**To:** design lead
**Subject:** kick-off, tracked subsea cable maintenance ROV

Our cable ships need a remotely operated vehicle that finds a damaged seabed cable, uncovers it, cuts it, takes hold of the ends for recovery, and buries the repaired cable again. It must swim, and also drive on tracks. We build one a year.

**What it must do**
- Work at 3,000 m, with 450 kW installed.
- Bury cable to 3 m in sand and soft clay.
- Handle cable of 20 to 90 mm. Never bend it tighter than 1 m radius, and hold it down against a pull of 5 kN.
- Find a buried cable before driving over it.
- Handle 60 kg tools and cable ends on the seabed in front of it.
- Drive at 1 knot, and lift itself off the seabed without help from the ship.
- If the data link fails, all motion stops and the tracks hold.

**What it must fit**
- Deck space and hangar: 6.0 m long, 3.7 m wide and 3.5 m high, with everything stowed.
- Launch gear: 15 t in air at most.
- The ship's armoured umbilical lifts it and brings 3.3 kV and optical fibres. Allow for a snatch of 3 g, up to 10 degrees off the upright in any direction.
- The ship's docking head takes a ring 1.8 m across, on top of the vehicle.

**How we make it**
This is a premium machine: a lost day at sea costs more than a better part. Our works is a ship operator's fabrication and machine shop. At one vehicle a year, no moulds, dies or casting patterns will pay. The router bed takes 2.3 by 1.2 m. Buy specialist subsea units where they exist.

Show me every target with a verdict, including those you miss.

## Design

## What the sea and the ship ask for

At 3,000 m the pressure is 1,025 × 9.81 × 3,000 = 30 MPa. Anything hollow must flood, be filled with oil at sea pressure, or be a real pressure vessel.

In air the worst load is the snatch. I plan for 13 t, so 3 g gives 383 kN, of which 66 kN acts sideways at 10 degrees. On the seabed the vehicle must be heavy enough to drive, yet light enough for its thrusters to lift.

## Digging without weight

A plough or a cutting chain needs the vehicle to push back. At about 0.7 t in water the tracks carry only 7 kN, and soil returns only part of that as pull. Water jets bring their own energy, so I choose two jetting swords that straddle the cable.

Each sword has 24 nozzles of 18 mm and a backwash nozzle of 45 mm. A pump gives 700 m³/h at 6 bar. In the 154 mm bore the water runs at 10 m/s, so one velocity head is 0.53 bar. I estimate 2.9 heads of loss, or 1.5 bar. The nozzles then pass about 680 m³/h at 4.5 bar: 0.189 m³/s × 450 kPa = 85 kW a sword.

## Three motors of 150 kW

One large hydraulic supply could drive everything, but the jet water would then pay for two conversions. Instead, two oil-filled motors drive the water pumps directly and the third drives a tandem oil pump. They lie side by side in the rear bay, 490 mm apart.

## Floating 13 t

The foam is syntactic, 450 kg/m³ and good for 40 MPa. About 9.2 m³ weighs 4.1 t and lifts 9.2 × 575 = 5.3 t net. Most of it is a pack on top, which keeps the vehicle upright.

The pack alone isn't enough. Without the 1.6 m³ under the pack and deck, the vehicle would weigh 1.6 t in water, or 16 kN. Four vertical thrusters give an estimated 13 kN.

A one-piece pack wouldn't fit the router. Four quarters are bonded from sawn and routed blocks, the largest 2,057 × 1,057 × 660 mm. Three M20 rods hold each quarter, so it can be lifted off once the umbilical's termination, docking ring, front guard and beacon hoops are away.

## A mast for the snatch

A lift plate bolted to the top beams would have to take the bending in its bolts. I stand a 250 × 20 mm stainless column in two decks, which take its bending.

- **Column:** 66 kN × 1.11 m over 770 cm³, plus the direct pull, gives about 122 MPa at the upper deck.
- **Pins:** two of 60 mm carry the weight, at about 135 MPa in bending if they share it equally.

The frame is 6061 box section, mostly 100 × 100 × 14 mm, sawn, jig-drilled and welded. Most plates are laser-cut. Crush tubes carry M20 bolts through the hollow members.

## Tracks that don't eat the buoyancy

Steel crossbars would add about 690 kg over aluminium ones, and so 1.2 m³ of foam. I use 180 sawn aluminium bars on bought rubber belts, with routed polyethylene wheels.

Each track has a 30:1 gearbox giving 3 kN m rated and 4 kN m at peak. At 177 mm radius that is 17 and 23 kN, so the ground slips first. One bar may take the whole peak on the acetal sprocket: 22.6 kN over 8 × 100 mm is 28 MPa.

The track motor is the thrusters' 45 cm³ motor, so one spare serves both.

## Swords, depressor and cable

A DN150 hose would have to follow both the swing and the spacing of each sword. A hollow trunnion in a bushed swivel does both. Two levers and two 110 mm guide bars carry the swords, so the trunnion only brings water.

- **Lifting:** two 80 mm rams, relieved at 60 kN each, act on 340 mm at the worst end, giving 41 kN m. The swords need about 8 kN m in air. The rest is some 8 kN at the tip.
- **Spacing:** water pushes each sword inboard with 12 kN. A 40 mm ram pulls 13.8 kN at 180 bar. That is thin, so spacing is set with the water off and check valves hold it.
- **Depressor:** a box arm ends in a rolled foot whose acetal liner has a radius of 1,112 mm. Fully down, a 5 kN pull round the whole foot acts on 3.08 m and needs 15 kN m. The ram's lever is shortest there, and it gives 60 kN × 269 mm = 16 kN m.

Sword parts are mostly stainless pipe, turned rings and laser-cut plate, welded together.

## Finding and handling

Three bought search coils hang between two folding girders of phenolic laminate. Their ram gives at least 22.6 kN, on a lever of 70 mm at both ends of travel. That is 1.6 kN m against less than 0.9 needed in air. A worm actuator of 200 N m levels the coils, which need about 150.

Two bought arms reach 1.65 m. With 60 kg at full reach the shoulder needs 1.33 kN m in air and has 1.6; the elbow needs 0.77 and has 0.9.

The cutter and gripper are bought too. The gripper's hoses end in a self-sealing plug, so it can stay on the cable.

## Swimming

Four horizontal thrusters stand at 35 degrees as a diamond, and four stand upright. Each takes 150 N m at 1,300 rpm, or 20 kW. All eight would need 163 kW, more than the oil motor has. Six can run at full speed, or all eight more slowly.

## Power, oil and signals

The umbilical's cores run down inside the column, past its pins. Hoses and cables lie open along the frame for inspection. Valve packs and junction boxes are milled from block and filled with oil at 0.7 bar over the sea.

Electronics that need air sit in two turned pods. Their 25 mm walls see 2 × 30.2 × 110² / (110² − 85²) = 150 MPa. Lost telemetry drops a relay, the valves centre and spring-applied track brakes close.

## Building and servicing

The side frames are welded first, then joined. The column, motors and pumps follow. The depressor and jet tool come in from below. Boxes, thrusters and complete track modules are bolted on next, then arms, detector and hoses. Foam and docking ring close the top. Beacons unbolt from outboard with the pack in place.

## Verdicts

- **Size:** 5.35 × 3.33 × 3.10 m as drawn. Width and height are met against 3.7 and 3.5 m; the longer depressor arm will stand out at the rear, so the length must be checked against 6.0 m.
- **Mass:** 13 t estimated against 15; to be weighed.
- **Power:** met, 3 × 150 = 450 kW.
- **Depth:** the foam bears 40 MPa against 30. The pods' walls see 150, where 6061-T6 yields at about 240; their drilled heads must still be worked out. Both are to be pressure-tested.
- **Burial:** missed as drawn; to be tested once changed. The sword tips reach 2.96 m, so the swords must be at least 60 mm longer. The depressor leads the cable only to 2.4 m. It must sink the last 0.6 m in slurry. A longer depressor arm must take it all the way; its ram and stowed length have to be worked out again.
- **Cable size:** met, 17 to 100 mm against 20 to 90. Cutting and gripping armoured cable are to be tested.
- **Cable bend:** 1.11 m at the foot. Nothing guides the cable where it enters the trench, so the bend there is to be tested. The cable must go down in several passes, each shallow enough to keep the bend over 1 m; the test sets their depth.
- **Hold-down:** to be tested. The ram just holds 5 kN on the present arm, and must push harder on the longer one. That pull leaves only about 2 kN on the tracks. The thrusters must then press down.
- **Finding cable:** to be tested.
- **Handling:** met, 60 kg at full reach; from a shoulder 1.12 m up, the hand meets the seabed 1.2 m ahead.
- **Speed:** the drives give 200 deg/s × 177 mm = 1.2 knots; grip on soft clay is to be tested.
- **Lifting off:** 13 kN against 7, both estimates; to be tested, as is swimming.
- **Snatch:** not met yet; the column passes at the upper deck, 122 MPa against about 205 for 316; the section at its pin holes is still to be calculated. One pin alone would see 270 MPa, so the pins' holes must be reamed together. The lift beams' welds see an estimated 80 MPa, still to be tested. The termination breaks at 80 t, but the 39 t snatch exceeds its 20 t working load. One with a working load of at least 45 t, which is 3 g on the launch gear's 15 t, must replace it and pass a proof test; if it is taller, the column's sum must be done again.
- **Umbilical:** the vehicle needs twelve 3.3 kV conductors and six fibres; the ship must say whether its umbilical has them.
- **Docking ring:** the ring is 1.80 m across, but the lip on top of it is 1.81 m. The lip must be made from section 60 mm wide instead of 70, which brings it to 1.80 m. The fit in the ship's docking head is to be tested.
- **Link failure:** not met yet; valves and track brakes act by themselves, but the ship must cut the pump motors; to be tested. The ship's console must open their contactors by itself when telemetry is lost. The camera heads and the coils' actuator must go on the relay too.
- **Tooling and router:** met; no moulds, dies or patterns, and the largest block is 2.06 × 1.06 m on a bed of 2.3 × 1.2.
- **Cost:** not costed.

One more weak spot: if a single sword takes both rams' relief load at mid-swing, its two pipes see at least 190 MPa, close to the yield of 316. Before release the relief must be set lower or the pipes made thicker, and a load test must follow.

The model that follows has none of these design changes yet: depressor arm, sword length and strength, termination, lip, contactor control and relay. I won't release it until all are settled.

design.py (build123d, millimetres) builds the pieces and their assembly, and ends with product, the parts list, where each made piece names the folder of its shop programs. Its other words: bodies: what moves as one, the first standing still; joins: how the copies of a body hold; joints: a tree, each at 0 in the pose drawn; stops: copies that meet at the end of a range; loops: pins that close a linkage; couples: gears, screws, belts and cables; cables: drawn only; order: each copy with the way it comes from, and how far; show: about six seconds of the product at work; stands: false if it is held, hung or bolted down; mounted: what a wall, door or bench holds; digs: goes into the ground; yearly: how many are made in a year; spec: the ratings, loads, sizes and flows of such a product; drives: what moves each axis; tools: tool points with their payload; balances: it walks, flies, swims or balances. Part 1 of 7:

FILE: design.py
"""Tracked cable maintenance ROV: 450 kW, 3000 m deep, buries cable to 3 m.

x points forward, y to port, z up. 
A size named _Y is a distance from the centre plane; side is -1 to starboard and 1 to port."""

import math
from collections import defaultdict, namedtuple
from contextlib import contextmanager

from build123d import *


X, Y, Z = Vector(1, 0, 0), Vector(0, 1, 0), Vector(0, 0, 1)
SIDES = {-1: "starboard", 1: "port"}
STANDING = (Align.CENTER, Align.CENTER, Align.MIN)
HANGING = (Align.CENTER, Align.CENTER, Align.MAX)


def on(origin, z, x=None):
    """A place whose z axis, and x axis if given, point these ways."""
    return Location(Plane(origin=origin, z_dir=z, x_dir=x))


def polar(radius, angle):
    return radius * math.cos(math.radians(angle)), radius * math.sin(math.radians(angle))


def circle_of(count, diameter, start=0):
    return [polar(diameter / 2, start + 360 * k / count) for k in range(count)]


def corners(x, y):
    return [(a * x, b * y) for a in (-1, 1) for b in (-1, 1)]


def seats(points, z=0, way=1):
    """Mouths of holes in the face at z, which looks up (1) or down (-1)."""
    return [on((x, y, z), Z * way) for x, y in points]


# Threads and fits
PITCH = {4: 0.7, 6: 1, 8: 1.25, 10: 1.5, 12: 1.75, 16: 2, 20: 2.5, 24: 1.5}  # M24 has the fine pitch of penetrators and nozzles
FINE = {8: 1, 16: 1.5, 22: 1.5, 24: 1.5, 33: 2}  # oil ports to ISO 9974-1, and bulkhead sockets
CLEAR = {4: 4.5, 6: 6.6, 8: 9, 10: 11, 12: 13.5, 16: 17.5, 20: 22}
HEXAGON = {8: (13, 5.3, 6.8), 10: (16, 6.4, 8.4), 12: (18, 7.5, 10.8), 16: (24, 10, 14.8), 20: (30, 12.5, 18)}  # across flats, head, nut
SOCKET = {4: (7, 3), 6: (10, 5), 8: (13, 6), 10: (16, 8), 12: (18, 10), 16: (24, 14)}  # head diameter, key
WASHER = {6: (6.4, 12, 1.6), 10: (10.5, 20, 2), 12: (13, 24, 2.5), 16: (17, 30, 3)}  # bore, outside, thickness
LOCK_WASHERS = {10: ("Small lock washer", (10.7, 16.6, 2.2)), 16: ("Lock washer", (17, 25.4, 3))}
SUNK_HEAD = 2.24  # ISO 10642: head diameter over thread diameter
WELD_PLAY = 0.3  # a tube in the hole of the plate that is welded round it
PIN_PLAY = 0.3  # comes off the pin
PRESS = 0.08  # acetal bushes in their seats; cold water loosens them, so a collar or set screws keep each one
BUSH_PLAY = 0.005  # of a bush's diameter: acetal shrinks in the cold and swells in water
BEARING_FIT, BEARING_SLIP = 0.03, 0.02  # tight on the ring that turns, and free on the one that stands
CRUSH_D = 40  # the tube that carries an M20 bolt's pull across a hollow section
PLATE = 20  # lugs, decks and flanges
SHEET = 12  # panels and feet
SHIM = 3  # where a unit is bolted between welded faces; picked on assembly from 1 to 6
GASKET, GASKET_FREE = 2, 2.5  # as squeezed, and as cut
FOOT_SCREWS = circle_of(4, 70, 45)  # M8, under camera heads and sensors

# Hollow sections: width, height, wall, outside corner radius
Section = namedtuple("Section", "w h wall r")
SQUARE = Section(100, 100, 14, 15)
DEEP = Section(200, 100, 14, 15)
FLAT = Section(80, 100, 14, 15)
HEAVY = Section(300, 140, 25, 5)
LIGHT = Section(80, 80, 8, 12)

# Frame
SIDE_Y = 870  # plane of the posts and rails
INNER_Y, OUTER_Y = SIDE_Y - SQUARE.w / 2, SIDE_Y + SQUARE.w / 2
MID_X, END_X = 540, 1620  # posts
POSTS_X = (-END_X, -MID_X, MID_X, END_X)
BAY = END_X - MID_X - SQUARE.w
BAY_X = (MID_X + END_X) / 2
POST_FOOT, POST_TOP = 240, 1890
PACK_Z = POST_TOP + SQUARE.h
TOP_Z = POST_TOP + SQUARE.h / 2
LOWER_Z = 790  # lower rails
RAIL_TOP = LOWER_Z + DEEP.w / 2
DECK_Z = RAIL_TOP + FLAT.w
DECK_TOP = DECK_Z + PLATE
TAIL_X, RAM_BEAM_X, BROW_X, RAIL_END = -2100, 1930, 2200, 2450
RAIL_START = TAIL_X - SQUARE.w / 2
TOP_BEAMS_X = (TAIL_X, -END_X, END_X, BROW_X)
STRUT_Y, STRUT_PAD, STRUT_BOLTS = 637, (200, 130), corners(75, 42)  # struts take the lift rams' thrust straight down to the swivels
OUTRIGGER_END = 2320
RACK_Y, BUMPER_X = 500, -1850
RACK_PANEL_X, RACK_PANEL_Z, RACK_PANEL_H = -2080, 1430, 600
PANEL_Y, PANEL_Z, PANEL_H = 840, 1560, 560
BEARER_START, PORCH_X, PORCH_L, PORCH_W = 2120, 2535, 310, 2120
PORCH_Z = LOWER_Z - DEEP.w / 2
PORCH_TOP = PORCH_Z + SHEET
FRONT_DECK_Y, FRONT_DECK_W = 340, 380
ANODE, ANODE_HOLES = (300, 70, 30), (-110, 110)  # under the lower rails
TRIM_BOLTS = [125 * k for k in range(-3, 4)]  # a row along each lower rail, for the trim weights that a dive may need
DECK_DRAIN_Y = 250
CABLE_RAIL, CABLE_RAIL_Z = (30, 20), 1430  # the pods' harnesses are tied to it

# Buoyancy pack: cast syntactic foam of 450 kg/m3 that bears 40 MPa, against 30 at full depth, under a sprayed polyurethane skin
PACK_H, PACK_Y, CORE_Y, CORE_X, SEAM = 660, 1450, 1060, 2060, 3  # each quarter is bonded from blocks that saw and router take
PACK_TOP = PACK_Z + PACK_H
SHOULDER, BILGE = (50, 160), 70  # chamfers along the sides
NOTCH_X, NOTCH_R, NOTCH_BLEND = (1390, 1885), 50, 40
WELL = 270  # half diagonal of the opening round the lift column
BEACON_X, RECESS_W, RECESS_DEPTH, RECESS_FLARE = 740, 150, 120, 55
HORN_X, HORN_INNER_Y, HORN_TIP_Y, HORN_TIP_Z = -2440, 750, 1150, (80, 460)
NOSE_X, NOSE_KNEES, NOSE_TIP_Z, NOSE_SHOULDER = 2610, (2190, 2140), (230, 535), 120
RAIL_TIES_X, BEAM_TIE_Y = (250, 1780), 300
TIES = [*((x, -SIDE_Y) for x in RAIL_TIES_X), (END_X, -BEAM_TIE_Y)]
TIE_HOLE, TIE_POCKET, TIE_SINK, TIE_WASHER, TIE_L, TIE_TAIL = 30, 110, 45, 100, 780, 30
INSERT_D, INSERT_L, GUARD_INSERTS = 25, 50, [(1945, -1130), (2085, -1320)]
# More foam fills the frame's empty corners. On tracks the vehicle weighs 0.7 t in water, which half its vertical thrust carries; without them it is neutral.
KEELS = {  # x, y and depth of the blocks that are bonded under the pack, between the beams
    "Foam rear keel": ((600, 1560), (SEAM, 800), 290),
    "Foam middle keel": ((SEAM, 440), (290, 800), 290),
    "Foam front keel": ((600, 1380), (SEAM, 430), 200),
}
BELLY, BELLY_X, BELLY_Y, BELLY_ROD_L = (2660, 380, 380), -340, 610, 440  # on M16 rods under the deck beams
BELLY_BOLTS = [(x - BELLY_X, y) for x in POSTS_X[:3] for y in (-130, 130)]

# Lift point and docking ring. The column stands like a mast in two decks, which take its bending; its pins take only the weight.
# A snatch of 3 g on 13 t, 10 degrees off the upright in any direction, leaves 125 MPa in the column, 135 in the pins and 80 at the welds of the lift beams.
COLUMN_D, COLUMN_WALL, COLUMN_FOOT, COLUMN_TOP, COLUMN_PLAY = 250, 20, 1670, 2690, 0.5
LIFT_PIN, LIFT_PINS_Z, SPINE_T, LIFT_DECK_W = 60, (1770, 1880), 40, 560
LIFT_BEAM_X, LIFT_BEAM_Y = MID_X - (HEAVY.h - SQUARE.w) / 2, INNER_Y - PLATE  # flush with the posts' outer faces, so that the motors pass
SPINE_L, SPINE_H, SPINE_Z = 2 * LIFT_BEAM_X - HEAVY.h, HEAVY.w - 2 * PLATE, PACK_Z - HEAVY.w / 2
SPINE_Y = COLUMN_D / 2 + COLUMN_PLAY
CROWN_D, CROWN_BORE, CROWN_T, CROWN_BOLTS, TERMINATION_T = 296, 170, 60, circle_of(12, COLUMN_D - COLUMN_WALL, 15), 40
RING_R, BUFFER_H, RING, RING_LIP = 900, 65, Section(60, 120, 6, 9), Section(70, 60, 5, 8)
RING_Z = PACK_TOP + BUFFER_H
RING_DRAINS, DRAIN_D = 16, 20
RING_HUB_D, CORE_WAY_X, SPOKE, SPOKE_START = 500, 58, Section(60, 80, 6, 9), 165  # the umbilical's cores run down inside the column, on both sides of its pins
RING_HUB_Z = COLUMN_TOP + CROWN_T

# Guards: tubes are (diameter, wall, bend radius), paths run from corner to corner
GUARD_TUBE, HOOP_TUBE, TRACK_TUBE = (40, 4, 100), (20, 3, 150), (50, 5, 125)
FRONT_GUARD_Z, FOOT_T = 3000, 10
STRUT_FOOT, STANCHION_FOOT, STRUT_RISE, FRONT_GUARD_Y = (1950, -1320), (2095, -1105), 130, 1230
REAR_GUARD_X, REAR_GUARD_Y, REAR_GUARD_KNEE, REAR_GUARD_TOP = -2110, 700, 2600, (-2270, 620, 2920)
REAR_SHELF_Z, REAR_CAMERA_X = 2400, -2310
TRACK_GUARD_Y, TRACK_GUARD_Z, GUARD_FOOT, GUARD_FOOT_HOLES = 1640, 990, (70, 140), (-50, 50)
GUARD_DRAIN_D, GUARD_DRAIN_L = 12, 35  # the tubes flood and drain through their feet: into the posts and track beams, and on the pack by slots that run out past the tube
BEACON_STUB_END, MAST, MAST_SCREWS, BEACON_Z = 1400, (130, 20), (-30, 30), 2100
MAST_Y = PACK_Y - RECESS_DEPTH + 8 + MAST[1] / 2
MAST_FOOT = TOP_Z + LIGHT.w / 2
MAST_L = PACK_TOP + 2 - MAST_FOOT
BEACON_D, BEACON_L, HOOP_LEG, HOOP_SETBACK = 72, 600, 30, 16
BEACON_CLAMP_H, BEACON_CLAMPS_Z, BEACON_BOLTS = 45, (2200, 2350, 2500), (-52, 52)  # bolted from outboard: the beacon comes off with the pack in place

# Tracks
TRACK_Y, TRACK_W, SPROCKET_X, IDLER_X, END_Z = 1275, 600, -1945, 2020, 498
END_R, BARS, TEETH = 177, 90, 11  # END_R: the belts' middle line round the end wheels
FIRST_BAR = 30
BELT_W, BELT_T, BELTS_Y, BELT_SQUEEZE = 85, 10, (120, 250), 0.5
BAR_W, BAR_H, BAR_NOTCH, BAR_R = 35, 40, 4, 12  # one bar alone bears the drive's peak pull, on the round of its inner edge
BAR_SEAT = BELT_T / 2 - BELT_SQUEEZE - BAR_NOTCH  # from the belts' middle line to the bars' inner face
BACKING_T, BACKING_R, GUIDE_Y, GUIDE_H = 12, 18, 58, 60
WHEEL_R, WHEEL_W, WHEEL_WEB, WHEEL_EDGE, WHEEL_Z, WHEEL_PITCH = 250, 100, 65, 12, 425, 890
WHEELS_X = [(k - 1.5) * WHEEL_PITCH for k in range(4)]
DISH_R, DISH_LAND, IDLER_R = 100, 45, END_R + BAR_SEAT - 0.1
SPROCKET_R, SPROCKET_W = 210, WHEEL_W
# A bar's round beds in a seat of its own shape, 8 high and as wide as the sprocket: 30 MPa at the peak pull. Above it the tooth falls away from the bar's path
POCKET_R, POCKET_PLAY, POCKET_FLARE, TOOTH_R = BAR_R + 0.5, 4, 22, 50
BEAM_Y, BEAM_X = 1010, (-1825, 1890)
BEAM_IN, BEAM_OUT = BEAM_Y - DEEP.h / 2, BEAM_Y + DEEP.h / 2
PAD_W, PAD_L, PAD_BOLTS_Z = 80, 360, (-145, 145)
SLEEVE_D, SLEEVE_BORE, SLEEVE_L, SLEEVE_END = 90, 60, 240, 1175
HUB_Y, HUB_L, HUB_PILOT, HUB_FLANGE, HUB_SEAT = 1195, 95, 108, 170, 30
HUB_SCREWS, CAP_T = circle_of(6, 136), 10
HUB_SEAL_Z, HUB_BEARINGS_Z = 3, (35, 58)  # backs of the outer rings
CAGE_D, CAGE_ROOM, HUB_BLEED = 85, 5.5, (0, 34)  # the bearings' cages stand out of their outer rings
FORK_BOLTS = [(x, WHEEL_Z + z) for x in (1725, 1790, 1855) for z in (-45, 45)]
FORK_H, FORK_TAIL, FORK_TRAVEL, TENSION_X, TENSION_OFFSET, TENSION_LUG, FORK_BLOCK = 170, 1680, 15, 1590, 30 + SHIM, (60, 80, 30), 40
GEARBOX_PILOT, GEARBOX_SCREWS, GEAR_RATIO = 150, circle_of(6, 195, 30), 30
DRUM_NOSE, SPROCKET_SCREWS, CLAMP_RING_T = 150, circle_of(6, 186), 6
DOWEL_D, DOWEL_BORE, DOWEL_SEAT = 25, 13, 12  # hollow dowels round the sprocket's screws carry its torque
GEARBOX_Y = BEAM_OUT + PLATE
GEARBOX_BACK = DEEP.h + 2 * PLATE
SPROCKET_SEAT = TRACK_Y - SPROCKET_W / 2 - GEARBOX_Y

# Bearings and seals
Bearing = namedtuple("Bearing", "name bore od width cone cup rollers roller angle apex")
WHEEL_BEARING = Bearing("taper roller bearing 30210, 50 x 90 x 21.75", 50, 90, 21.75, 20, 17, 20, 9.4, 16, -128)
SHAFT_BEARING = Bearing("taper roller bearing 30206, 30 x 62 x 17.25", 30, 62, 17.25, 16, 14, 16, 7.5, 13.9, -100)
WHEEL_SEAL = (60, 80, 8)
# The thrusters' face seal, size 30 of EN 12756: its rubber bellows grips the shaft, and only its two carbide faces run on each other
SEAL_HEAD_D, SEAL_SEAT_D, SEAL_SEAT_L, SEAL_L, SEAL_WAY, SEAL_ROOM = 44, 45, 8, 42.5, 39, 50
SEAL_SHAFT, SEAL_GRIP = SHAFT_BEARING.bore - 0.04, 0.04  # the front bearing slides over this to its seat
AXLE_SHIM, SHAFT_SHIM, SHIM_T = (42, 30), (62, 50), 1  # DIN 988, picked to leave each pair of bearings 0.05 of end play
KEY_W, KEY_H, KEY_DEPTH, KEY_SHAFT = 8, 7, 4, 25  # DIN 6885 A
KEYS = {"Key": (40, -124), "Propeller key": (70, 85)}  # length, and place on the shaft
KEEPER_T = 8
KEEPERS = {"Small keeper": (36, 10, 25), "Keeper": (62, 16, 40), "Large keeper": (80, 16, 40)}  # diameter, its screw, that screw's length

# Thrusters: z runs from the motor to the propeller, and is 0 at the duct's inlet
DUCT_R, DUCT_THROAT, DUCT_L, DUCT_LAND, PROPELLER_R = 207, 178, 200, 19, 175
DUCT_SCREWS = circle_of(3, 2 * DUCT_R - DUCT_LAND)
SPIDER_T, SPIDER_ARM = 15, 34
HOUSING_FLANGE, HOUSING_D, HOUSING_NOSE, HOUSING_BACK, HOUSING_TIP = 170, 120, 80, -110, 38
HOUSING_SCREWS, MOTOR_SCREWS, MOTOR_FLANGE_T, MOTOR_SPIGOT = circle_of(3, 145), circle_of(4, 102, 45), 14, 12
MOTOR_GROOVE, MOTOR_PORTS, MOTOR_DRAIN = (SHAFT_BEARING.od / 2 - 2.3, 4, 8), [(-20, 0), (20, 0)], (0, 28)  # groove: radius and ends, for a cord of 3
BRACKET_Z = -SPIDER_T - PLATE
SHAFT_BEARINGS_Z = (HOUSING_BACK + MOTOR_SPIGOT + SHIM_T, -10)
SHAFT_SEAL_Z = SHAFT_BEARINGS_Z[1] - SHAFT_BEARING.width + SHAFT_BEARING.cone + SEAL_L  # the back of its seat; its spring bears on the front bearing's inner ring
PROPELLER_Z, PROPELLER_L, SHAFT_TAIL = 40, 90, -148
LIFTER_X, LIFTER_Y, LIFTER_Z = sum(NOTCH_X) / 2, 1240, 2355
KNEE_Y = (1020, 1140)
VECTOR, VECTOR_Z, VECTOR_REACH, BRACKET_W, BRACKET_T = 35, 1410, 275, 180, 40

# Power units: z runs along the shaft, and is 0 at the motor's flange
UNIT_X, UNIT_Y, UNIT_Z = -600, 490, 1250
MOTOR_D, MOTOR_L, MOTOR_SHAFT, MOTOR_STUB, MOTOR_KEY = 460, 860, 70, 110, (20, 4.5)  # key: width, and height over the shaft
MOTOR_FEET = [(y, z) for y in (-170, 170) for z in (80 - MOTOR_L, -80)]
UNIT_FLANGE, UNIT_PILOT, UNIT_BOLTS = 400, (300, 5), circle_of(4, 350, 45)  # flange FF350 of IEC 60072
OIL_PUMP_L, OIL_SECTIONS_Z = 570, (200, 450)
SUCTION_Z, SUCTION_REACH, SUCTION_BORE = 410, 450, 200
DISCHARGE_Z, WATER_Y = 660, 680
TANK_X, TANK_FEET = 1020, corners(280, 130)

# Water: DN150 pipes, and flanges to EN 1092-1 PN6
PIPE_D, PIPE_WALL, PIPE_BEND, PIPE_SLOPE = 170, 8, 255, 60  # DN150 is 168.3
FLANGE_D, FLANGE_BOLTS, VALVE_L, VALVE_COVER_BOLTS = 265, circle_of(8, 225, 22.5), 100, [*corners(82, 55), *corners(40, 105)]
VALVE_X = UNIT_X + DISCHARGE_Z + GASKET
SPOOL_X, DELIVERY_X = VALVE_X + VALVE_L + GASKET, (650, 1530)
BELLOWS_L = 150  # a rubber joint parts each pump from its swivel, and takes up 15 of offset
# Two M16 rods on spherical washers tie its flanges together, and carry its thrust of 15 kN
BELLOWS_TIES, BELLOWS_EAR_R, BELLOWS_TIE_HOLE, BELLOWS_ROD_L, BALL_WASHER = [(0, -175), (0, 175)], 25, 20, 260, (30, 17, 9)
BELLOWS_X = DELIVERY_X[0] - GASKET - BELLOWS_L
INTAKE_BOX, INTAKE_L, INTAKE_PLATE, INTAKE_BOLTS = Section(250, 250, 6, 9), 230, (340, 280), corners(150, 50)
RISER, RISER_L, LID_T, RISER_COLLAR = Section(200, 200, 6, 9), 530, 6, (270, 226)
RISER_SLOT, RISER_SLOTS = (190, 12), [(z, 22 * k) for z in (160, 370) for k in range(-3, 4)]  # fore and aft; what passes them passes the nozzles

# Jet tool: two levers and two guide bars make a yoke that carries both swords, and the trunnions only bring the water
PIVOT_X, PIVOT_Z, SWORD_L, SWORD_Y, SWORD_SPAN_Y, SWORD_SWING = 1900, 680, 4150, 185, (175, 285), 60  # at their closest the swords clear the depressor
HEADER, HEADER_L, HEADER_RISE, END_T = Section(300, 200, 10, 15), 220, 50, 8
SWORD_ROOT = HEADER_L / 2 + PLATE
BACK_PIPE, BACK_PIPE_KNEE, BACK_PIPE_TAIL, BACKWASH_BORE, BACKWASH_L = (88.9, 5.5, 180), 4020, 220, 45, 60
SADDLES, SADDLE = (200, 950, 1700, 2450, 3200), (20, 15, 400)
BACK_PIPE_RISE = (PIPE_D + BACK_PIPE[0]) / 2 + SADDLE[1]
# Of the pump's 6 bar, intake, valve, bends, swivel and header take 1.5 (2.9 velocity heads). With the backwash nozzle these pass 680 m3/h at the 4.5 bar that are left,
# three quarters of it to cut; every other one is toed in, at the ridge between the swords
NOZZLES, NOZZLE_FIRST, NOZZLE_PITCH, NOZZLE_BORE, NOZZLE_HEX, NOZZLE_L, NOZZLE_THREAD = 24, 600, 150, 18, 30, 16, 24
NOZZLE_BOSS_D, NOZZLE_TOE = 40, 35
# The guide bars locate the sword; its trunnion floats in the bush, and the seal follows it. At full width the trunnion ends 20 short of the swivel's inlet
TRUNNION_L, TRUNNION_FLOAT = 198, 1.5
VANE_R, VANE_T, VANES = 50, 3, [38 * k - 33 for k in range(4)]  # a cascade turns the water in each swivel and header; places along the diagonal, from where the axes cross
HEADER_MOUTHS = [(-HEADER_RISE, PIPE_D - 2 * PIPE_WALL, 10), (BACK_PIPE_RISE - HEADER_RISE, BACK_PIPE[0] - 2 * BACK_PIPE[1], 6)]  # place, bore and edge radius
SWIVEL, SWIVEL_Y, SWIVEL_FACE = Section(220, 220, 12, 18), (572, INNER_Y - SHIM - PLATE), 560
SWIVEL_BOLTS = [(x, LOWER_Z + z - PIVOT_Z) for x in (-145, 145) for z in (-55, 55)]
SWIVEL_NOSE_D, SWIVEL_NOSE_BORE, SWIVEL_NOSE_L, SWIVEL_BUSH_L, SWIVEL_SEAL_W, SWIVEL_SEAL_LIPS = 210, 190, 170, 50, 15, (1.2, 0.4)
LEVER_Y, LEVER_GAP, LEVER_EYE = 500, 47, polar(400, -15)
LEVER_FACE = LEVER_Y + LEVER_GAP / 2 + PLATE
LEVER_HUB_D, LEVER_HUB_BORE, LEVER_HUB_L, THRUST_T = 250, 226, 100, 9.7
GUIDES, GUIDE_D, GUIDE_SLEEVE_D, GUIDE_SEAT, GUIDE_L = [(230, -60), (-215, -180)], 110, 150, 130, 120  # x and z from the pivot
SHIFT_AT, SHIFT_TAIL_Y, SHIFT_LUG, SHIFT_WAY, SHIFT_FLANGE, SHIFT_BOLTS = (275, -200), 745, 75, 64, (120, 16), circle_of(4, 94, 45)
PEG, PEG_HOLE = 16, (8.5, 7)  # length of the M8 set screws that keep a bush, and their holes in it

# Depressor: a box arm whose foot is rolled to the cable's bend radius, with a lined trough for cable to 100
DEPRESSOR_X, DEPRESSOR_Z, DEPRESSOR_SLOPE, DEPRESSOR_SWING, DEPRESSOR_EYE = 1400, 830, 5, 62, polar(400, 131)
DEPRESSOR_HUB_D, DEPRESSOR_HUB_L, DEPRESSOR_PIN, DEPRESSOR_BUSH = 80, 160, 50, (55, 50, 63, 2)  # bush: seat, length, flange, its thickness
BLADE, BLADE_HEEL, BLADE_L, FOOT_R = Section(200, 120, 10, 15), 70, 2680, 1000
FOOT_ANGLE, SOLE_R = DEPRESSOR_SLOPE + DEPRESSOR_SWING, FOOT_R + BLADE.w / 2  # fully down, the foot ends level, 2.5 m under the seabed
TROUGH_LEAD, TROUGH_DEPTH, LINER_W, LINER_SINK = 600, 100, BLADE.h - 1, 1
SHOE_STATIONS, LINER_STATIONS = (-520, -260, 0, 220, 440, 660, 880, 1110), (-540, -250, 50, 310, 570, 830, 1100)  # along the foot

# Rams
Ram = namedtuple("Ram", "bore rod stroke closed tube pin eye width slot neck base piston port")
LIFT_RAM = Ram(80, 45, 450, 810, 95, 35, 70, 46, 0, 52, 36, 64, 110)
TILT_RAM = Ram(50, 30, 250, 465, 60, 25, 50, 32, 0, 36, 22, 40, 60)
SHIFT_RAM = Ram(40, 25, SWORD_SPAN_Y[1] - SWORD_SPAN_Y[0], 385, 50, 20, 40, 45, 21, 34, 14, 26, 180)
LIFT_ANCHOR_Z, TILT_ANCHOR_Z, TILT_LEVER_R, TILT_GAP = 1760, 1730, 140, 33

# Cable detector: its places are measured from its hinge
DETECTOR_X, DETECTOR_Z, DETECTOR_Y, DETECTOR_SWING = 2520, 1800, 760, 120
DETECTOR_BARS, DETECTOR_BAND, DETECTOR_BAR = [(215, 500), (325, 1120)], 120, 50
DETECTOR_TUBE, DETECTOR_BOLTS, DETECTOR_HUB_R, DETECTOR_FLANGE_T = (80, 10), circle_of(4, 140, 45), 90, 15
DETECTOR_LEVER_ANGLE, HINGE_BOLTS_X, HINGE_SEAT, HINGE_GAP = -30, (2300, 2400), 95, INNER_Y - SHIM - DETECTOR_Y - 2 * PLATE
MIDDLE_HINGE_Y = TILT_GAP / 2 + 2 * PLATE + HINGE_GAP  # a third hinge takes the ram's thrust beside its levers
COIL_W, COIL_T, COILS_Y, COIL_SCREWS_Y = 480, 50, (-500, 0, 500), (-180, 180)
COIL_SPAN = math.dist(*DETECTOR_BARS)
# The coils and their two bars turn about the top bar: swung out, they lie level 0.75 m over the seabed and 1 m ahead of the porch
CRADLE_PIN, CRADLE_SEAT, CRADLE_PLAY, CRADLE_BOLTS_Y, CRADLE_HOLE = 25, 60, 2, (715, 743), 8.4
CRADLE_SWING = round(180 + math.degrees(math.atan2(DETECTOR_BARS[1][1] - DETECTOR_BARS[0][1], DETECTOR_BARS[1][0] - DETECTOR_BARS[0][0])) - DETECTOR_SWING)

# Arms and cameras
ARM_X, ARM_Y, ARM_PAD, ARM_BOLTS = 2200, 790, (220, 230, 30), [(x, y) for x in (-80, 80) for y in (-75, 75)]
# The elbow passes under the detector's hinge, and over the porch either hand reaches the seabed on the centre line
ARM_COLUMN, ARM_SHOULDER, UPPER_ARM, FOREARM, WRIST, ROTATOR, JAW_PIN = 60, 200, 590, 640, 120, 150, (62, 20)
UPPER_ARM_RISE, FOREARM_FOLD, HAND_FOLD, JOINT_PLAY = 78, 158, 80, 0.2  # stowed, the hand points inboard
CAMERA_X, CAMERA_Y, CAMERA_Z, CAMERA_FOOT_X, TILT_Z, TILT_HALF = 2640, 400, 1500, (2330, 2420), 130, 65
# A pilot centres camera and lamp on the tilt shaft, and two M6 screws clock each, so that both look the same way
TILT_FLANGE, TILT_PILOT, TILT_SCREWS = (110, 36, 8), (20, 4), [(0, -46), (0, 46)]
# The leads of camera and lamp come down the pan axis, arch over them and cross the tilt axis, so that no turn draws on them
LEAD_OVER_Z, LEAD_UNDER_Z, LEAD_Y, LEAD_BACK = 246, 70, 180, 122
HOLSTER_X, HOLSTER_Y, HOLSTER_D, HOLSTER_BORE, HOLSTER_L, HOLSTER_FUNNEL, SENSOR_Y = 2450, 975, 110, 82, 100, (11, 20), 300
STEM_D, LATCH_Z, LATCH_PIN, LATCH_STROKE, LATCH_GROOVE = 79, 46, 10, 8, (33, 12)  # groove: radius and width
GRIPPER_PINS, GRIPPER_SWING, CUTTER_THROAT, CUTTER_STROKE = [(-105, 160), (105, 160), (0, 255)], (-15, 50), (265, 104), 107
# The gripper's hoses end in a hot stab. An arm draws it once the jaw has locked, or it pulls free as the vehicle backs off; both halves seal themselves
STAB_SEAT, STAB_D, STAB_L, STAB_HEAD_L, RECEPTACLE_D, RECEPTACLE_L = on((-50, -48, 140), -Y, -X), 35, 95, 45, 56, 110
HOSE_TRAY, HOSE_TRAY_X, HOSE_TRAY_Z, HOSE_COIL_R = (360, 370), 2040, 784, 155  # each tool's hoses lie coiled here, with 2 m to spare
GYRO_X = 1500

# Valve packs, junction boxes and pods
PACK_BOX, JUNCTION_BOX, PACK_WALL, BOX_WALL, BOX_DEPTH, BOX_R = (520, 188, 130), (370, 296, 125), 24, 20, 100, 12
COVER_T, COVER_FRAME_T, COVER_CORD, COVER_GROOVE = 20, 6, 3, (4.5, 4, 2.3)  # groove: from the pocket to its middle, width, depth; the cover lands on the rim
STATIONS, STATION_PITCH, PORT_Y = 13, 32, 25  # a side pack's twelve NG3 valves work rams, arms and tools; and pressure and return
PORTS = [((k - STATIONS // 2) * STATION_PITCH, y) for k in range(STATIONS) for y in (-PORT_Y, PORT_Y)]
SUPPLY_PORTS, WORK_PORTS, PACK_FILL, JUNCTION_FILL = PORTS[:2], PORTS[2:], (0, 64), (-100, 0)
SIDE_FUNCTIONS = (2, *range(5, 11))  # the stations in use; the others are plugged
PACK_MOUNTS, JUNCTION_MOUNTS, BANK_SCREWS = corners(240, 65), corners(160, 120), corners(222, 50)
STATION_SCREWS, STATION_GRIP = [(x, 0) for x, _ in PORTS[::2]], 49  # M10, between the two ports of every valve: 19 kN against 8 from the oil
PACK_LID_SCREWS = [*((70 * k - 245, y) for k in range(8) for y in (-85, 85)), *corners(251, 28)]
JUNCTION_LID_SCREWS = [*((x, y) for x in (-175, -60, 60, 175) for y in (-138, 138)), (-175, 0), (175, 0)]
PORT_WINDOW, SOCKET_DROP, VENT_Z = (440, 156), 35, 60
PACK_VENT_Y, JUNCTION_VENT_Y = 56, 112  # a box has a port at either end of a wall: air leaves by the upper one, and the lower one takes a water probe
# A drive pack's five NG6 valves work the four thrusters and the track of one side, at 60 l/min each; its first station is pressure and return
DRIVE_BOX, DRIVE_STATIONS, DRIVE_PITCH, DRIVE_PORT_Y = (458, 268, 146), 6, 64, 32
DRIVE_PORTS = [((k - (DRIVE_STATIONS - 1) / 2) * DRIVE_PITCH, y) for k in range(DRIVE_STATIONS) for y in (-DRIVE_PORT_Y, DRIVE_PORT_Y)]
DRIVE_PLATE, DRIVE_VALVE, DRIVE_COILS = (404, 120, 32), (46, 70, 48), (44, 200)  # coils: diameter, and length over both
DRIVE_BANK_H, DRIVE_BANK_SCREWS = DRIVE_PLATE[2] + DRIVE_VALVE[2], [((k - DRIVE_STATIONS / 2) * DRIVE_PITCH, y) for k in range(DRIVE_STATIONS + 1) for y in (-45, 45)]
DRIVE_LID_SCREWS, DRIVE_MOUNTS = [*((84 * k - 210, y) for k in range(6) for y in (-125, 125)), *corners(220, 42)], corners(210, 115)
DRIVE_WINDOW, DRIVE_FILL, DRIVE_RELIEF_Y, DRIVE_ADAPTOR_L, DRIVE_OUTLETS = (390, 200), (0, 80), 75, 44, (1, 4, 7, 10, 11)  # outlets: the driver board's plugs in use
GLANDS, RAIL_SCREWS, TERMINAL_H = [(y, z) for z in (48, 98) for y in (90, 30, -30, -90)], [(-48, 0), (48, 0)], 45
SPLICE_AT, SPLICE_TRAY, SPLICE_SCREWS = (-110, 70), (70, 90, 14), [(0, -35), (0, 35)]
MONITOR_AT, MONITOR, MONITOR_SCREWS, FUSES_Y = (-112, -42), (70, 50, 30), [(-28, 0), (28, 0)], (30, -30)
SIDE_PACK, JUNCTION, RACK_PACK_Y = (1040, 1725), (1195, 1460), 250  # x and z on the side panels
FILTERS, FILTER_SCREWS, FILTER_PORTS_X, FILTER_WINDOW = [(660, 1585), (770, 1585)], (-30, 30), [(-22, 22), (-28, 0)], (660, 1755, 90, 110)  # the drive pack's, and the side pack's
GAUGES, COUPLINGS = [(1400, 1765), (1500, 1765)], [(1490, 1330 + 60 * k) for k in range(6)]
COUPLING_HOLE, MANIFOLD_SCREWS = 44, [(x, 60 * k + 30) for x in (-30, 30) for k in (0, 4)]  # from the lowest coupling
CABLE_WINDOW, PANEL_EARTH = (890, 1460, 120, 290), (1440, 1305)
BANK_H, BOARD_T, BOARD_HOLE, STANDOFF_L = 64, 1.6, 4.3, 10
DRIVER_BOARD, DRIVER_HOLES = (300, 110), [(x, y) for x in (-144, 0, 144) for y in (-25, 25)]
POD_X, POD_Y, POD_Z, POD_D, POD_BORE, POD_SEAT, POD_L = -780, 880, DECK_TOP + 135, 220, 170, 172, 430
POD_CAP_T, POD_SPIGOT, POD_SCREWS, POD_CORD = 30, 25, circle_of(6, 196), 4
POD_SOCKETS, TRAY_SCREWS, POD_EARTH, POD_VACUUM = [(-54, 18), (54, 18), (-36, 54), (36, 54), (0, 62)], [(-35, -15), (35, -15)], (0, 20), (0, 40)
POD_ANODE, POD_ANODE_AT = (60, 20), (0, -40)
TRAY_W, TRAY_L, TRAY_T, TRAY_R, TRAY_LIP, TRAY_DROP = 130, 360, 6, 10, 45, 45  # the tray leads the supply's heat to the head, which the sea cools
DRIVER_INLET, SENSOR_PLUG, VALVE_PLUGS = (-136, -46), (30, -48), [(23 * k - 126.5, 44) for k in range(STATIONS - 1)]
POD_INLET, POD_RUN, POD_PLUGS = (44, 42), (-58, -31), [(20 * k - 42, -40) for k in range(5)]
POD_BOARD, POD_BOARD_X, POD_BOARD_HOLES = (130, 100), 100, corners(58, 43)
POD_UNITS_X, POD_UNIT_SCREWS = (220, 312), (-35, 35)
CLAMP_W, CLAMP_T, CLAMP_BOLTS, CLAMPS_X = 290, 25, (-128, 128), (-1140, -850)
COMPENSATOR_D, COMPENSATOR_Z, COMPENSATOR_BOLTS = 160, 1575, (-40, 40)


# Features that many pieces share


def holes(points, diameter):
    with Locations(*points):
        Circle(diameter / 2, mode=Mode.SUBTRACT)


def windows(points, width, height, radius=25):
    with Locations(*points):
        RectangleRounded(width, height, radius, mode=Mode.SUBTRACT)


def drill(mouths, diameter, depth):
    with Locations(*mouths):
        Cylinder(diameter / 2, depth, align=HANGING, mode=Mode.SUBTRACT)


def tap(mouths, thread, depth, pitches=PITCH):
    """Blind tapped holes; the tap drill goes three pitches further."""
    drill(mouths, thread, depth)
    drill(mouths, round(thread - pitches[thread] + 0.01, 1), depth + 3 * pitches[thread])


def countersink(mouths, thread, depth):
    drill(mouths, CLEAR[thread], depth)
    with Locations(*mouths):
        Cone(0, SUNK_HEAD * thread / 2, SUNK_HEAD * thread / 2, align=HANGING, mode=Mode.SUBTRACT)


def boss(place, diameter, length, mode=Mode.ADD):
    with Locations(place):
        Cylinder(diameter / 2, length, align=STANDING, mode=mode)


def block(xs, ys, zs, mode=Mode.ADD):
    with Locations((xs[0], ys[0], zs[0])):
        Box(xs[1] - xs[0], ys[1] - ys[0], zs[1] - zs[0], align=Align.MIN, mode=mode)


def hollow(section):
    inside = section.w - 2 * section.wall, section.h - 2 * section.wall
    RectangleRounded(section.w, section.h, section.r)
    if section.r > section.wall:
        RectangleRounded(*inside, section.r - section.wall, mode=Mode.SUBTRACT)
    else:
        Rectangle(*inside, mode=Mode.SUBTRACT)


def wrapped(*circles):
    """The face inside a band laid anticlockwise round circles (x, y, r); r = 0 is a sharp corner, r < 0 a hollow one."""
    lines = []
    for (ax, ay, ar), (bx, by, br) in zip(circles, circles[1:] + circles[:1]):
        out = math.atan2(by - ay, bx - ax) - math.acos((ar - br) / math.hypot(bx - ax, by - ay))
        lines.append((out, Vector(ax + ar * math.cos(out), ay + ar * math.sin(out)), Vector(bx + br * math.cos(out), by + br * math.sin(out))))
    edges = []
    for (x, y, r), (before, _, arrival), (after, start, end) in zip(circles, lines[-1:] + lines[:-1], lines):
        if r:
            middle = before + ((after - before) % math.tau - math.tau * (r < 0)) / 2
            edges.append(Edge.make_three_point_arc(arrival, Vector(x + r * math.cos(middle), y + r * math.sin(middle)), start))
        edges.append(Edge.make_line(start, end))
    return Face(Wire(edges))


def half_section(*points):
    """The half section of a round piece, from corners (r, z), or (r, z, chamfer), or (r, z, -radius)."""
    spots = [Vector(p[0], 0, p[1]) for p in points]
    cuts, edges = [], []
    for k, spot in enumerate(spots):
        size = points[k][2] if len(points[k]) > 2 else 0
        back, ahead = (spots[k - 1] - spot).normalized(), (spots[(k + 1) % len(spots)] - spot).normalized()
        half = math.radians(back.get_angle(ahead)) / 2
        reach = size if size >= 0 else -size / math.tan(half)
        cuts.append((spot + back * reach, spot + ahead * reach, size, spot + (back + ahead).normalized() * (size - size / math.sin(half)) if size < 0 else None))
    for (start, end, size, crown), following in zip(cuts, cuts[1:] + cuts[:1]):
        if size:
            edges.append(Edge.make_line(start, end) if size > 0 else Edge.make_three_point_arc(start, crown, end))
        edges.append(Edge.make_line(end, following[0]))
    return Face(Wire(edges))


def turned(*points):
    revolve(half_section(*points), Axis.Z)


def bent_tube(path, tube):
    diameter, wall, radius = tube
    with BuildPart() as part:
        with BuildLine() as line:
            for edge in bent_path(path, radius):
                add(edge)
        with BuildSketch(Plane(origin=path[0], z_dir=Vector(path[1]) - Vector(path[0]))):
            Circle(diameter / 2)
            Circle(diameter / 2 - wall, mode=Mode.SUBTRACT)
        sweep(path=line.wire())
    return part.part


def bent_path(path, radius):
    """Straights and arcs of one radius through the corners of a path."""
    spots = [Vector(p) for p in path]
    edges, start = [], spots[0]
    for before, spot, after in zip(spots, spots[1:], spots[2:]):
        back, ahead = (before - spot).normalized(), (after - spot).normalized()
        reach = radius / math.tan(math.radians(back.get_angle(ahead)) / 2)
        if (spot + back * reach - start).length > 0.01:
            edges.append(Edge.make_line(start, spot + back * reach))
        start = spot + ahead * reach
        edges.append(Edge.make_tangent_arc(spot + back * reach, -back, start))
    return [*edges, Edge.make_line(start, spots[-1])]


def box_tube(section, length):
    with BuildPart() as part:
        with BuildSketch():
            hollow(section)
        extrude(amount=length)
    return part.part


def round_tube(diameter, wall, length):
    with BuildPart() as part:
        with BuildSketch():
            Circle(diameter / 2)
            Circle(diameter / 2 - wall, mode=Mode.SUBTRACT)
        extrude(amount=length)
    return part.part


def ring_plate(diameter, bore, thickness, bolts=(), bolt_hole=0):
    with BuildPart() as part:
        with BuildSketch():
            Circle(diameter / 2)
            if bore:
                Circle(bore / 2, mode=Mode.SUBTRACT)
            if bolts:
                holes(bolts, bolt_hole)
        extrude(amount=thickness)
    return part.part


def mirrored(shape):
    with BuildPart() as part:
        add(shape)
        mirror(about=Plane.XZ, mode=Mode.REPLACE)
    return part.part


# Frame: sections lie along z from 0, plates lie on z = 0. Every hollow floods by an open end or a drain, or the sea would crush it.

OUTRIGGER_START, STUB_START = END_X + SQUARE.w / 2, BROW_X + SQUARE.w / 2
TRACK_WAYS = [on((SQUARE.w / 2, 0, WHEEL_Z + z - POST_FOOT), X) for z in PAD_BOLTS_Z]
BOLT_WAYS = {  # the mouths of each section's crush tubes, face by face
    "Post": [TRACK_WAYS],
    "Rear post": [TRACK_WAYS, [on((0, SQUARE.h / 2, COMPENSATOR_Z + z - POST_FOOT), Y) for z in COMPENSATOR_BOLTS]],
    "Top rail": [[on((SQUARE.w / 2, 0, way * x - RAIL_START), X) for x in RAIL_TIES_X for way in (-1, 1)], [on((0, SQUARE.h / 2, x - RAIL_START), Y) for x in HINGE_BOLTS_X]],
    "Outrigger": [[on((PIVOT_Z + z - LOWER_Z, DEEP.h / 2, PIVOT_X + x - OUTRIGGER_START), Y) for x, z in SWIVEL_BOLTS]],
    "Top beam": [[on((SQUARE.w / 2, 0, INNER_Y + way * BEAM_TIE_Y), X) for way in (-1, 1)]],
    "Hinge stub": [[on((0, SQUARE.h / 2, x - STUB_START), Y) for x in HINGE_BOLTS_X]],
    "Track beam": [[on((z - WHEEL_Z, DEEP.h / 2, x - BEAM_X[0]), Y) for x, z in FORK_BOLTS]],
}


def bolted_tube(name, section, length):
    with BuildPart() as part:
        add(box_tube(section, length))
        drill([mouth for face in BOLT_WAYS[name] for mouth in face], CRUSH_D, SQUARE.w)
    return part.part


def make_crush_tube():
    return plain_sleeve(CRUSH_D - WELD_PLAY, CLEAR[20], SQUARE.w)


def post(name):
    """x points outboard."""
    with BuildPart() as part:
        add(bolted_tube(name, SQUARE, POST_TOP - POST_FOOT))
        drill([on((SQUARE.w / 2, 0, TRACK_GUARD_Z + z - POST_FOOT), X) for z in GUARD_FOOT_HOLES], 10, SQUARE.wall)
        drill([on((SQUARE.w / 2, 0, TRACK_GUARD_Z - POST_FOOT), X)], GUARD_DRAIN_D, SQUARE.wall)
    return part.part


def make_post():
    return post("Post")


def make_rear_post():
    return post("Rear post")


def make_top_rail():
    return bolted_tube("Top rail", SQUARE, RAIL_END - RAIL_START)


def make_lower_rail():
    with BuildPart() as part:
        add(box_tube(DEEP, BAY))
        drill([on((0, DEEP.h / 2, BAY / 2 + z), Y) for z in TRIM_BOLTS], 12, DEEP.wall)
        drill([on((-DEEP.w / 2, 0, BAY / 2 + z), -X) for z in ANODE_HOLES], 10, DEEP.wall)
        drill([on((-DEEP.w / 2, 0, z), -X) for z in (100, BAY - 100)], DRAIN_D, DEEP.wall)
    return part.part


def make_cable_rail():
    with BuildPart() as part:
        Box(*CABLE_RAIL, BAY, align=STANDING)
    return part.part


def make_outrigger():
    return bolted_tube("Outrigger", DEEP, OUTRIGGER_END - OUTRIGGER_START)


def make_hinge_stub():
    return bolted_tube("Hinge stub", SQUARE, RAIL_END - STUB_START)


def make_deck_beam():
    with BuildPart() as part:
        add(box_tube(FLAT, 2 * INNER_Y))
        drill([on((-FLAT.w / 2, 0, INNER_Y + side * DECK_DRAIN_Y), -X) for side in SIDES], DRAIN_D, FLAT.wall)  # floods and drains
        drill([on((-FLAT.w / 2, 0, INNER_Y + side * BELLY_Y + y), -X) for side in SIDES for _, y in BELLY_BOLTS[:2]], 16, FLAT.wall)
    return part.part


def drained_beam(tube):
    """The rear guard's legs flood through the same holes."""
    with BuildPart() as part:
        add(tube)
        drill([on((SQUARE.w / 2, 0, INNER_Y + way * REAR_GUARD_Y), X) for way in (-1, 1)], DRAIN_D, SQUARE.w)
    return part.part


def make_top_beam():
    return drained_beam(bolted_tube("Top beam", SQUARE, 2 * INNER_Y))


def make_ram_beam():
    return drained_beam(box_tube(SQUARE, 2 * INNER_Y))


STRUT_SEAT = PIVOT_Z + SWIVEL.h / 2 + PLATE
STRUT_FOOT_Z = STRUT_SEAT + SHIM + PLATE


def make_ram_strut():
    """A socket reaches the keeper of the lift ram's pin through the upper hole."""
    with BuildPart() as part:
        add(box_tube(SQUARE, POST_TOP - STRUT_FOOT_Z))
        drill([on((0, SQUARE.h / 2, LIFT_ANCHOR_Z - STRUT_FOOT_Z), Y)], 45, SQUARE.h)
        drill([on((0, SQUARE.h / 2, 40), Y)], DRAIN_D, SQUARE.wall)
    return part.part


def strut_pad(hole, thickness=PLATE):
    with BuildPart() as part:
        with BuildSketch():
            RectangleRounded(*STRUT_PAD, 15)
            holes(STRUT_BOLTS, hole)
        extrude(amount=thickness)
    return part.part


def make_strut_foot():
    return strut_pad(CLEAR[16])


def make_strut_shim():
    return strut_pad(CLEAR[16], SHIM)


def shim(points):
    """It reaches 25 past its M20 bolts, and parts the metals on its two sides; its origin is that of the bolts."""
    xs, ys = zip(*points)
    with BuildPart() as part:
        with BuildSketch():
            with Locations(((min(xs) + max(xs)) / 2, (min(ys) + max(ys)) / 2)):
                RectangleRounded(max(xs) - min(xs) + 50, max(ys) - min(ys) + 50, 15)
            holes(points, CLEAR[20])
        extrude(amount=SHIM)
    return part.part


def make_swivel_shim():
    return shim(SWIVEL_BOLTS)


def make_fork_shim():
    return shim(FORK_BOLTS)


def make_hinge_shim():
    return shim([(x, 0) for x in HINGE_BOLTS_X])


def make_compensator_shim():
    return shim([(x, 0) for x in COMPENSATOR_BOLTS])


def make_lift_beam():
    with BuildPart() as part:
        add(box_tube(HEAVY, 2 * LIFT_BEAM_Y))
        drill([on((-HEAVY.w / 2, 0, z), -X) for z in (100, 2 * LIFT_BEAM_Y - 100)], DRAIN_D, HEAVY.wall)  # floods and drains
    return part.part


def make_lift_beam_end():
    """It leads the beam's webs into the narrower post."""
    return square_lid(HEAVY, PLATE)


def make_lift_deck():
    """Two of them and the spine plates make a box between the lift beams, which floods by the small holes."""
    with BuildPart() as part:
        with BuildSketch():
            Rectangle(SPINE_L, LIFT_DECK_W)
            Circle((COLUMN_D + COLUMN_PLAY) / 2, mode=Mode.SUBTRACT)
            holes([(way * (SPINE_L / 2 - 100), 0) for way in (-1, 1)], 2 * DRAIN_D)
        extrude(amount=PLATE)
    return part.part


def make_spine_plate():
    with BuildPart() as part:
        Box(SPINE_L, SPINE_H, SPINE_T, align=STANDING)
        drill(seats([(0, z - SPINE_Z) for z in LIFT_PINS_Z], SPINE_T), LIFT_PIN, SPINE_T)
    return part.part


def make_rack_foot():
    return box_tube(FLAT, -END_X - SQUARE.w / 2 - RAIL_START)


def make_rack_post():
    with BuildPart() as part:
        add(box_tube(SQUARE, POST_TOP - DECK_Z))
        drill([on((SQUARE.w / 2, 0, 60), X)], DRAIN_D, SQUARE.wall)
    return part.part


def make_bumper():
    return box_tube(DEEP, 2 * RACK_Y - FLAT.h)


def make_porch_bearer():
    return box_tube(LIGHT, PORCH_X + PORCH_L / 2 - BEARER_START)


def make_beacon_stub():
    return box_tube(LIGHT, BEACON_STUB_END - OUTER_Y)

def make_motor_deck():
    """Its origin lies in the middle of the rear bay; the wings between the posts carry the pods."""
    with BuildPart() as part:
        with BuildSketch():
            RectangleRounded(BAY + 2 * FLAT.h - 40, 2 * INNER_Y - 40, 20)
            with Locations((sum(CLAMPS_X) / 2 + BAY_X, 0)):
                RectangleRounded(CLAMPS_X[1] - CLAMPS_X[0] + 100, 2 * POD_Y + CLAMP_W + 10, 20)
            windows([(0, y) for y in (-UNIT_Y, 0, UNIT_Y)], 620, 260, 60)
            holes([(UNIT_X + z + BAY_X, unit + y) for unit in (-UNIT_Y, 0, UNIT_Y) for y, z in MOTOR_FEET], CLEAR[20])
            holes([(x + BAY_X, side * POD_Y + y) for x in CLAMPS_X for side in SIDES for y in CLAMP_BOLTS], 12)
        extrude(amount=PLATE)
    return part.part


def make_front_deck():
    with BuildPart() as part:
        with BuildSketch():
            RectangleRounded(BAY + 2 * FLAT.h - 40, FRONT_DECK_W, 20)
            windows([(TANK_X - BAY_X, 0)], 400, 200, 60)
            holes([(TANK_X - BAY_X + x, y) for x, y in TANK_FEET], CLEAR[16])
            holes([(GYRO_X - BAY_X + x, y) for x, y in FOOT_SCREWS], CLEAR[8])
        extrude(amount=PLATE)
    return part.part


def make_side_panel():
    """Drawn in the vehicle's x and z."""
    with BuildPart() as part:
        with BuildSketch():
            with Locations((BAY_X, PANEL_Z)):
                Rectangle(BAY, PANEL_H)
            windows([SIDE_PACK], *PORT_WINDOW, 12)
            windows([CABLE_WINDOW[:2]], *CABLE_WINDOW[2:])
            windows([FILTER_WINDOW[:2]], *FILTER_WINDOW[2:], 12)
            holes([(SIDE_PACK[0] + x, SIDE_PACK[1] + y) for x, y in PACK_MOUNTS], CLEAR[10])
            holes([(JUNCTION[0] + x, JUNCTION[1] + y) for x, y in JUNCTION_MOUNTS], CLEAR[10])
            holes([(x + dx, z) for x, z in FILTERS for dx in FILTER_SCREWS], CLEAR[10])
            holes([(JUNCTION[0] - JUNCTION_FILL[0], JUNCTION[1])], 40)
            holes(GAUGES, 12)
            holes(COUPLINGS, COUPLING_HOLE)
            holes([(COUPLINGS[0][0] + x, COUPLINGS[0][1] + z) for x, z in MANIFOLD_SCREWS], CLEAR[8])
            holes([PANEL_EARTH], 8)
        extrude(amount=SHEET)
    return part.part


def make_rack_panel():
    with BuildPart() as part:
        with BuildSketch():
            Rectangle(2 * RACK_Y - SQUARE.w, RACK_PANEL_H)
            windows([(side * RACK_PACK_Y, 0) for side in SIDES], *DRIVE_WINDOW[::-1], 12)
            windows([(0, 0)], 180, 460, 60)
            holes([(side * RACK_PACK_Y + y, x) for side in SIDES for x, y in DRIVE_MOUNTS], CLEAR[10])
        extrude(amount=SHEET)
    return part.part


def make_porch():
    with BuildPart() as part:
        with BuildSketch():
            RectangleRounded(PORCH_L, PORCH_W, 40)
            windows([(0, y) for y in (-590, 0, 590)], 190, 380, 40)
            holes([(x, side * SENSOR_Y + y) for side in SIDES for x, y in FOOT_SCREWS], CLEAR[8])
            holes([(HOLSTER_X - PORCH_X, side * HOLSTER_Y) for side in SIDES], 30)  # drains of the holsters
        extrude(amount=SHEET)
    return part.part


LATCH_SEAT = on((-HOLSTER_D / 2, 0, LATCH_Z), -X)


def make_holster():
    outer, bore, (flare, depth) = HOLSTER_D / 2, HOLSTER_BORE / 2, HOLSTER_FUNNEL
    with BuildPart() as part:
        turned((bore, 0), (outer, 0), (outer, HOLSTER_L), (bore + flare, HOLSTER_L), (bore, HOLSTER_L - depth))
        drill([LATCH_SEAT], 16, outer - bore + 2)
    return part.part


def make_hose_tray():
    """Its edge y = 0 is welded to the outrigger."""
    with BuildPart() as part:
        with BuildSketch():
            half, reach = HOSE_TRAY[0] / 2, HOSE_TRAY[1]
            add(wrapped((-half, 0, 0), (half, 0, 0), (0, reach - half, half - 0.5)))
            holes([(0, reach / 2)], 2 * HOSE_COIL_R - 70)
        extrude(amount=SHEET)
    return part.part


def make_arm_pad():
    with BuildPart() as part:
        Box(*ARM_PAD, align=STANDING)
        drill(seats(ARM_BOLTS, ARM_PAD[2]), 12, ARM_PAD[2])
    return part.part


def lug(outline, eyes, hole):
    with BuildPart() as part:
        with BuildSketch():
            add(wrapped(*outline))
            holes(eyes, hole)
        extrude(amount=PLATE)
    return part.part


def make_lift_ram_lug():
    """It straddles the ram beam; its eye is at the origin."""
    under, top, half = POST_TOP - LIFT_ANCHOR_Z, PACK_Z - LIFT_ANCHOR_Z - 15, (SQUARE.w + WELD_PLAY) / 2
    cheek = [(85, under, 0), (85, top, 0), (half, top, 0), (half, under, 0)]
    return lug([(0, 0, 45), *cheek, *((-x, z, 0) for x, z, _ in cheek[::-1])], [(0, 0)], LIFT_RAM.pin)


def make_tilt_ram_lug():
    """Drawn in the vehicle's x and z: it ties two beams together, and holds the detector's ram."""
    eye, low = (RAM_BEAM_X, TILT_ANCHOR_Z), POST_TOP - 90
    return lug([(*eye, 28), (RAM_BEAM_X + 55, low - 15, -15), (BROW_X + 35, low, 0), (BROW_X + 35, POST_TOP, 0), (RAM_BEAM_X - 35, POST_TOP, 0)], [eye], TILT_RAM.pin)


def make_depressor_bracket():
    """Its eye is at the origin. It sits on the deck beam, and ties it to the top beam against the ram's thrust; the ram's pin goes in through the upper hole."""
    middle, low, top, under = END_X - DEPRESSOR_X, RAIL_TOP - DEPRESSOR_Z, DECK_Z - DEPRESSOR_Z, POST_TOP - DEPRESSOR_Z
    face = middle - FLAT.h / 2
    with BuildPart() as part:
        with BuildSketch():
            add(wrapped((0, 0, 65), (face, low, 0), (face, top, 0), (middle + 70, top, 0), (middle + 70, under, 0), (middle - 70, under, 0)))
            holes([(0, 0)], DEPRESSOR_PIN)
            holes([(middle, LIFT_ANCHOR_Z - DEPRESSOR_Z)], 70)
        extrude(amount=PLATE)
    return part.part


def make_camera_bracket():
    """Drawn in the vehicle's x and z."""
    with BuildPart() as part:
        with BuildSketch():
            Polygon((CAMERA_FOOT_X[0], CAMERA_Z), (CAMERA_FOOT_X[1], CAMERA_Z), (BROW_X + 35, POST_TOP), (BROW_X - 35, POST_TOP), align=None)
        extrude(amount=PLATE)
    return part.part


def make_camera_shelf():
    with BuildPart() as part:
        with BuildSketch():
            add(wrapped((0, 0, 60), (CAMERA_FOOT_X[0] - CAMERA_X, 20, 20), (CAMERA_FOOT_X[0] - CAMERA_X, -20, 20)))
            holes(FOOT_SCREWS, CLEAR[8])
        extrude(amount=SHEET)
    return part.part


def make_thruster_knee():
    """Drawn in the vehicle's y and z: it leaves the top rail under the pack and rises in the notch."""
    low, high, top = TOP_Z - 45, TOP_Z + 45, LIFTER_Z + BRACKET_Z - PLATE
    with BuildPart() as part:
        with BuildSketch():
            add(wrapped((OUTER_Y, low, 0), (KNEE_Y[1] - 60, low + 60, 60), (KNEE_Y[1], top, 0), (KNEE_Y[0] + 10, top, 0), (KNEE_Y[0] - 5, high + 15, -15), (OUTER_Y, high, 0)))
        extrude(amount=PLATE)
    return part.part


def make_thruster_shelf():
    inner = KNEE_Y[0] - LIFTER_Y + 15
    with BuildPart() as part:
        with BuildSketch():
            add(wrapped((0, 0, BRACKET_W / 2), (inner, 30, 15), (inner, -30, 15)))
            Circle(HOUSING_D / 2 + 0.5, mode=Mode.SUBTRACT)
            holes(HOUSING_SCREWS, 10)
        extrude(amount=PLATE)
    return part.part
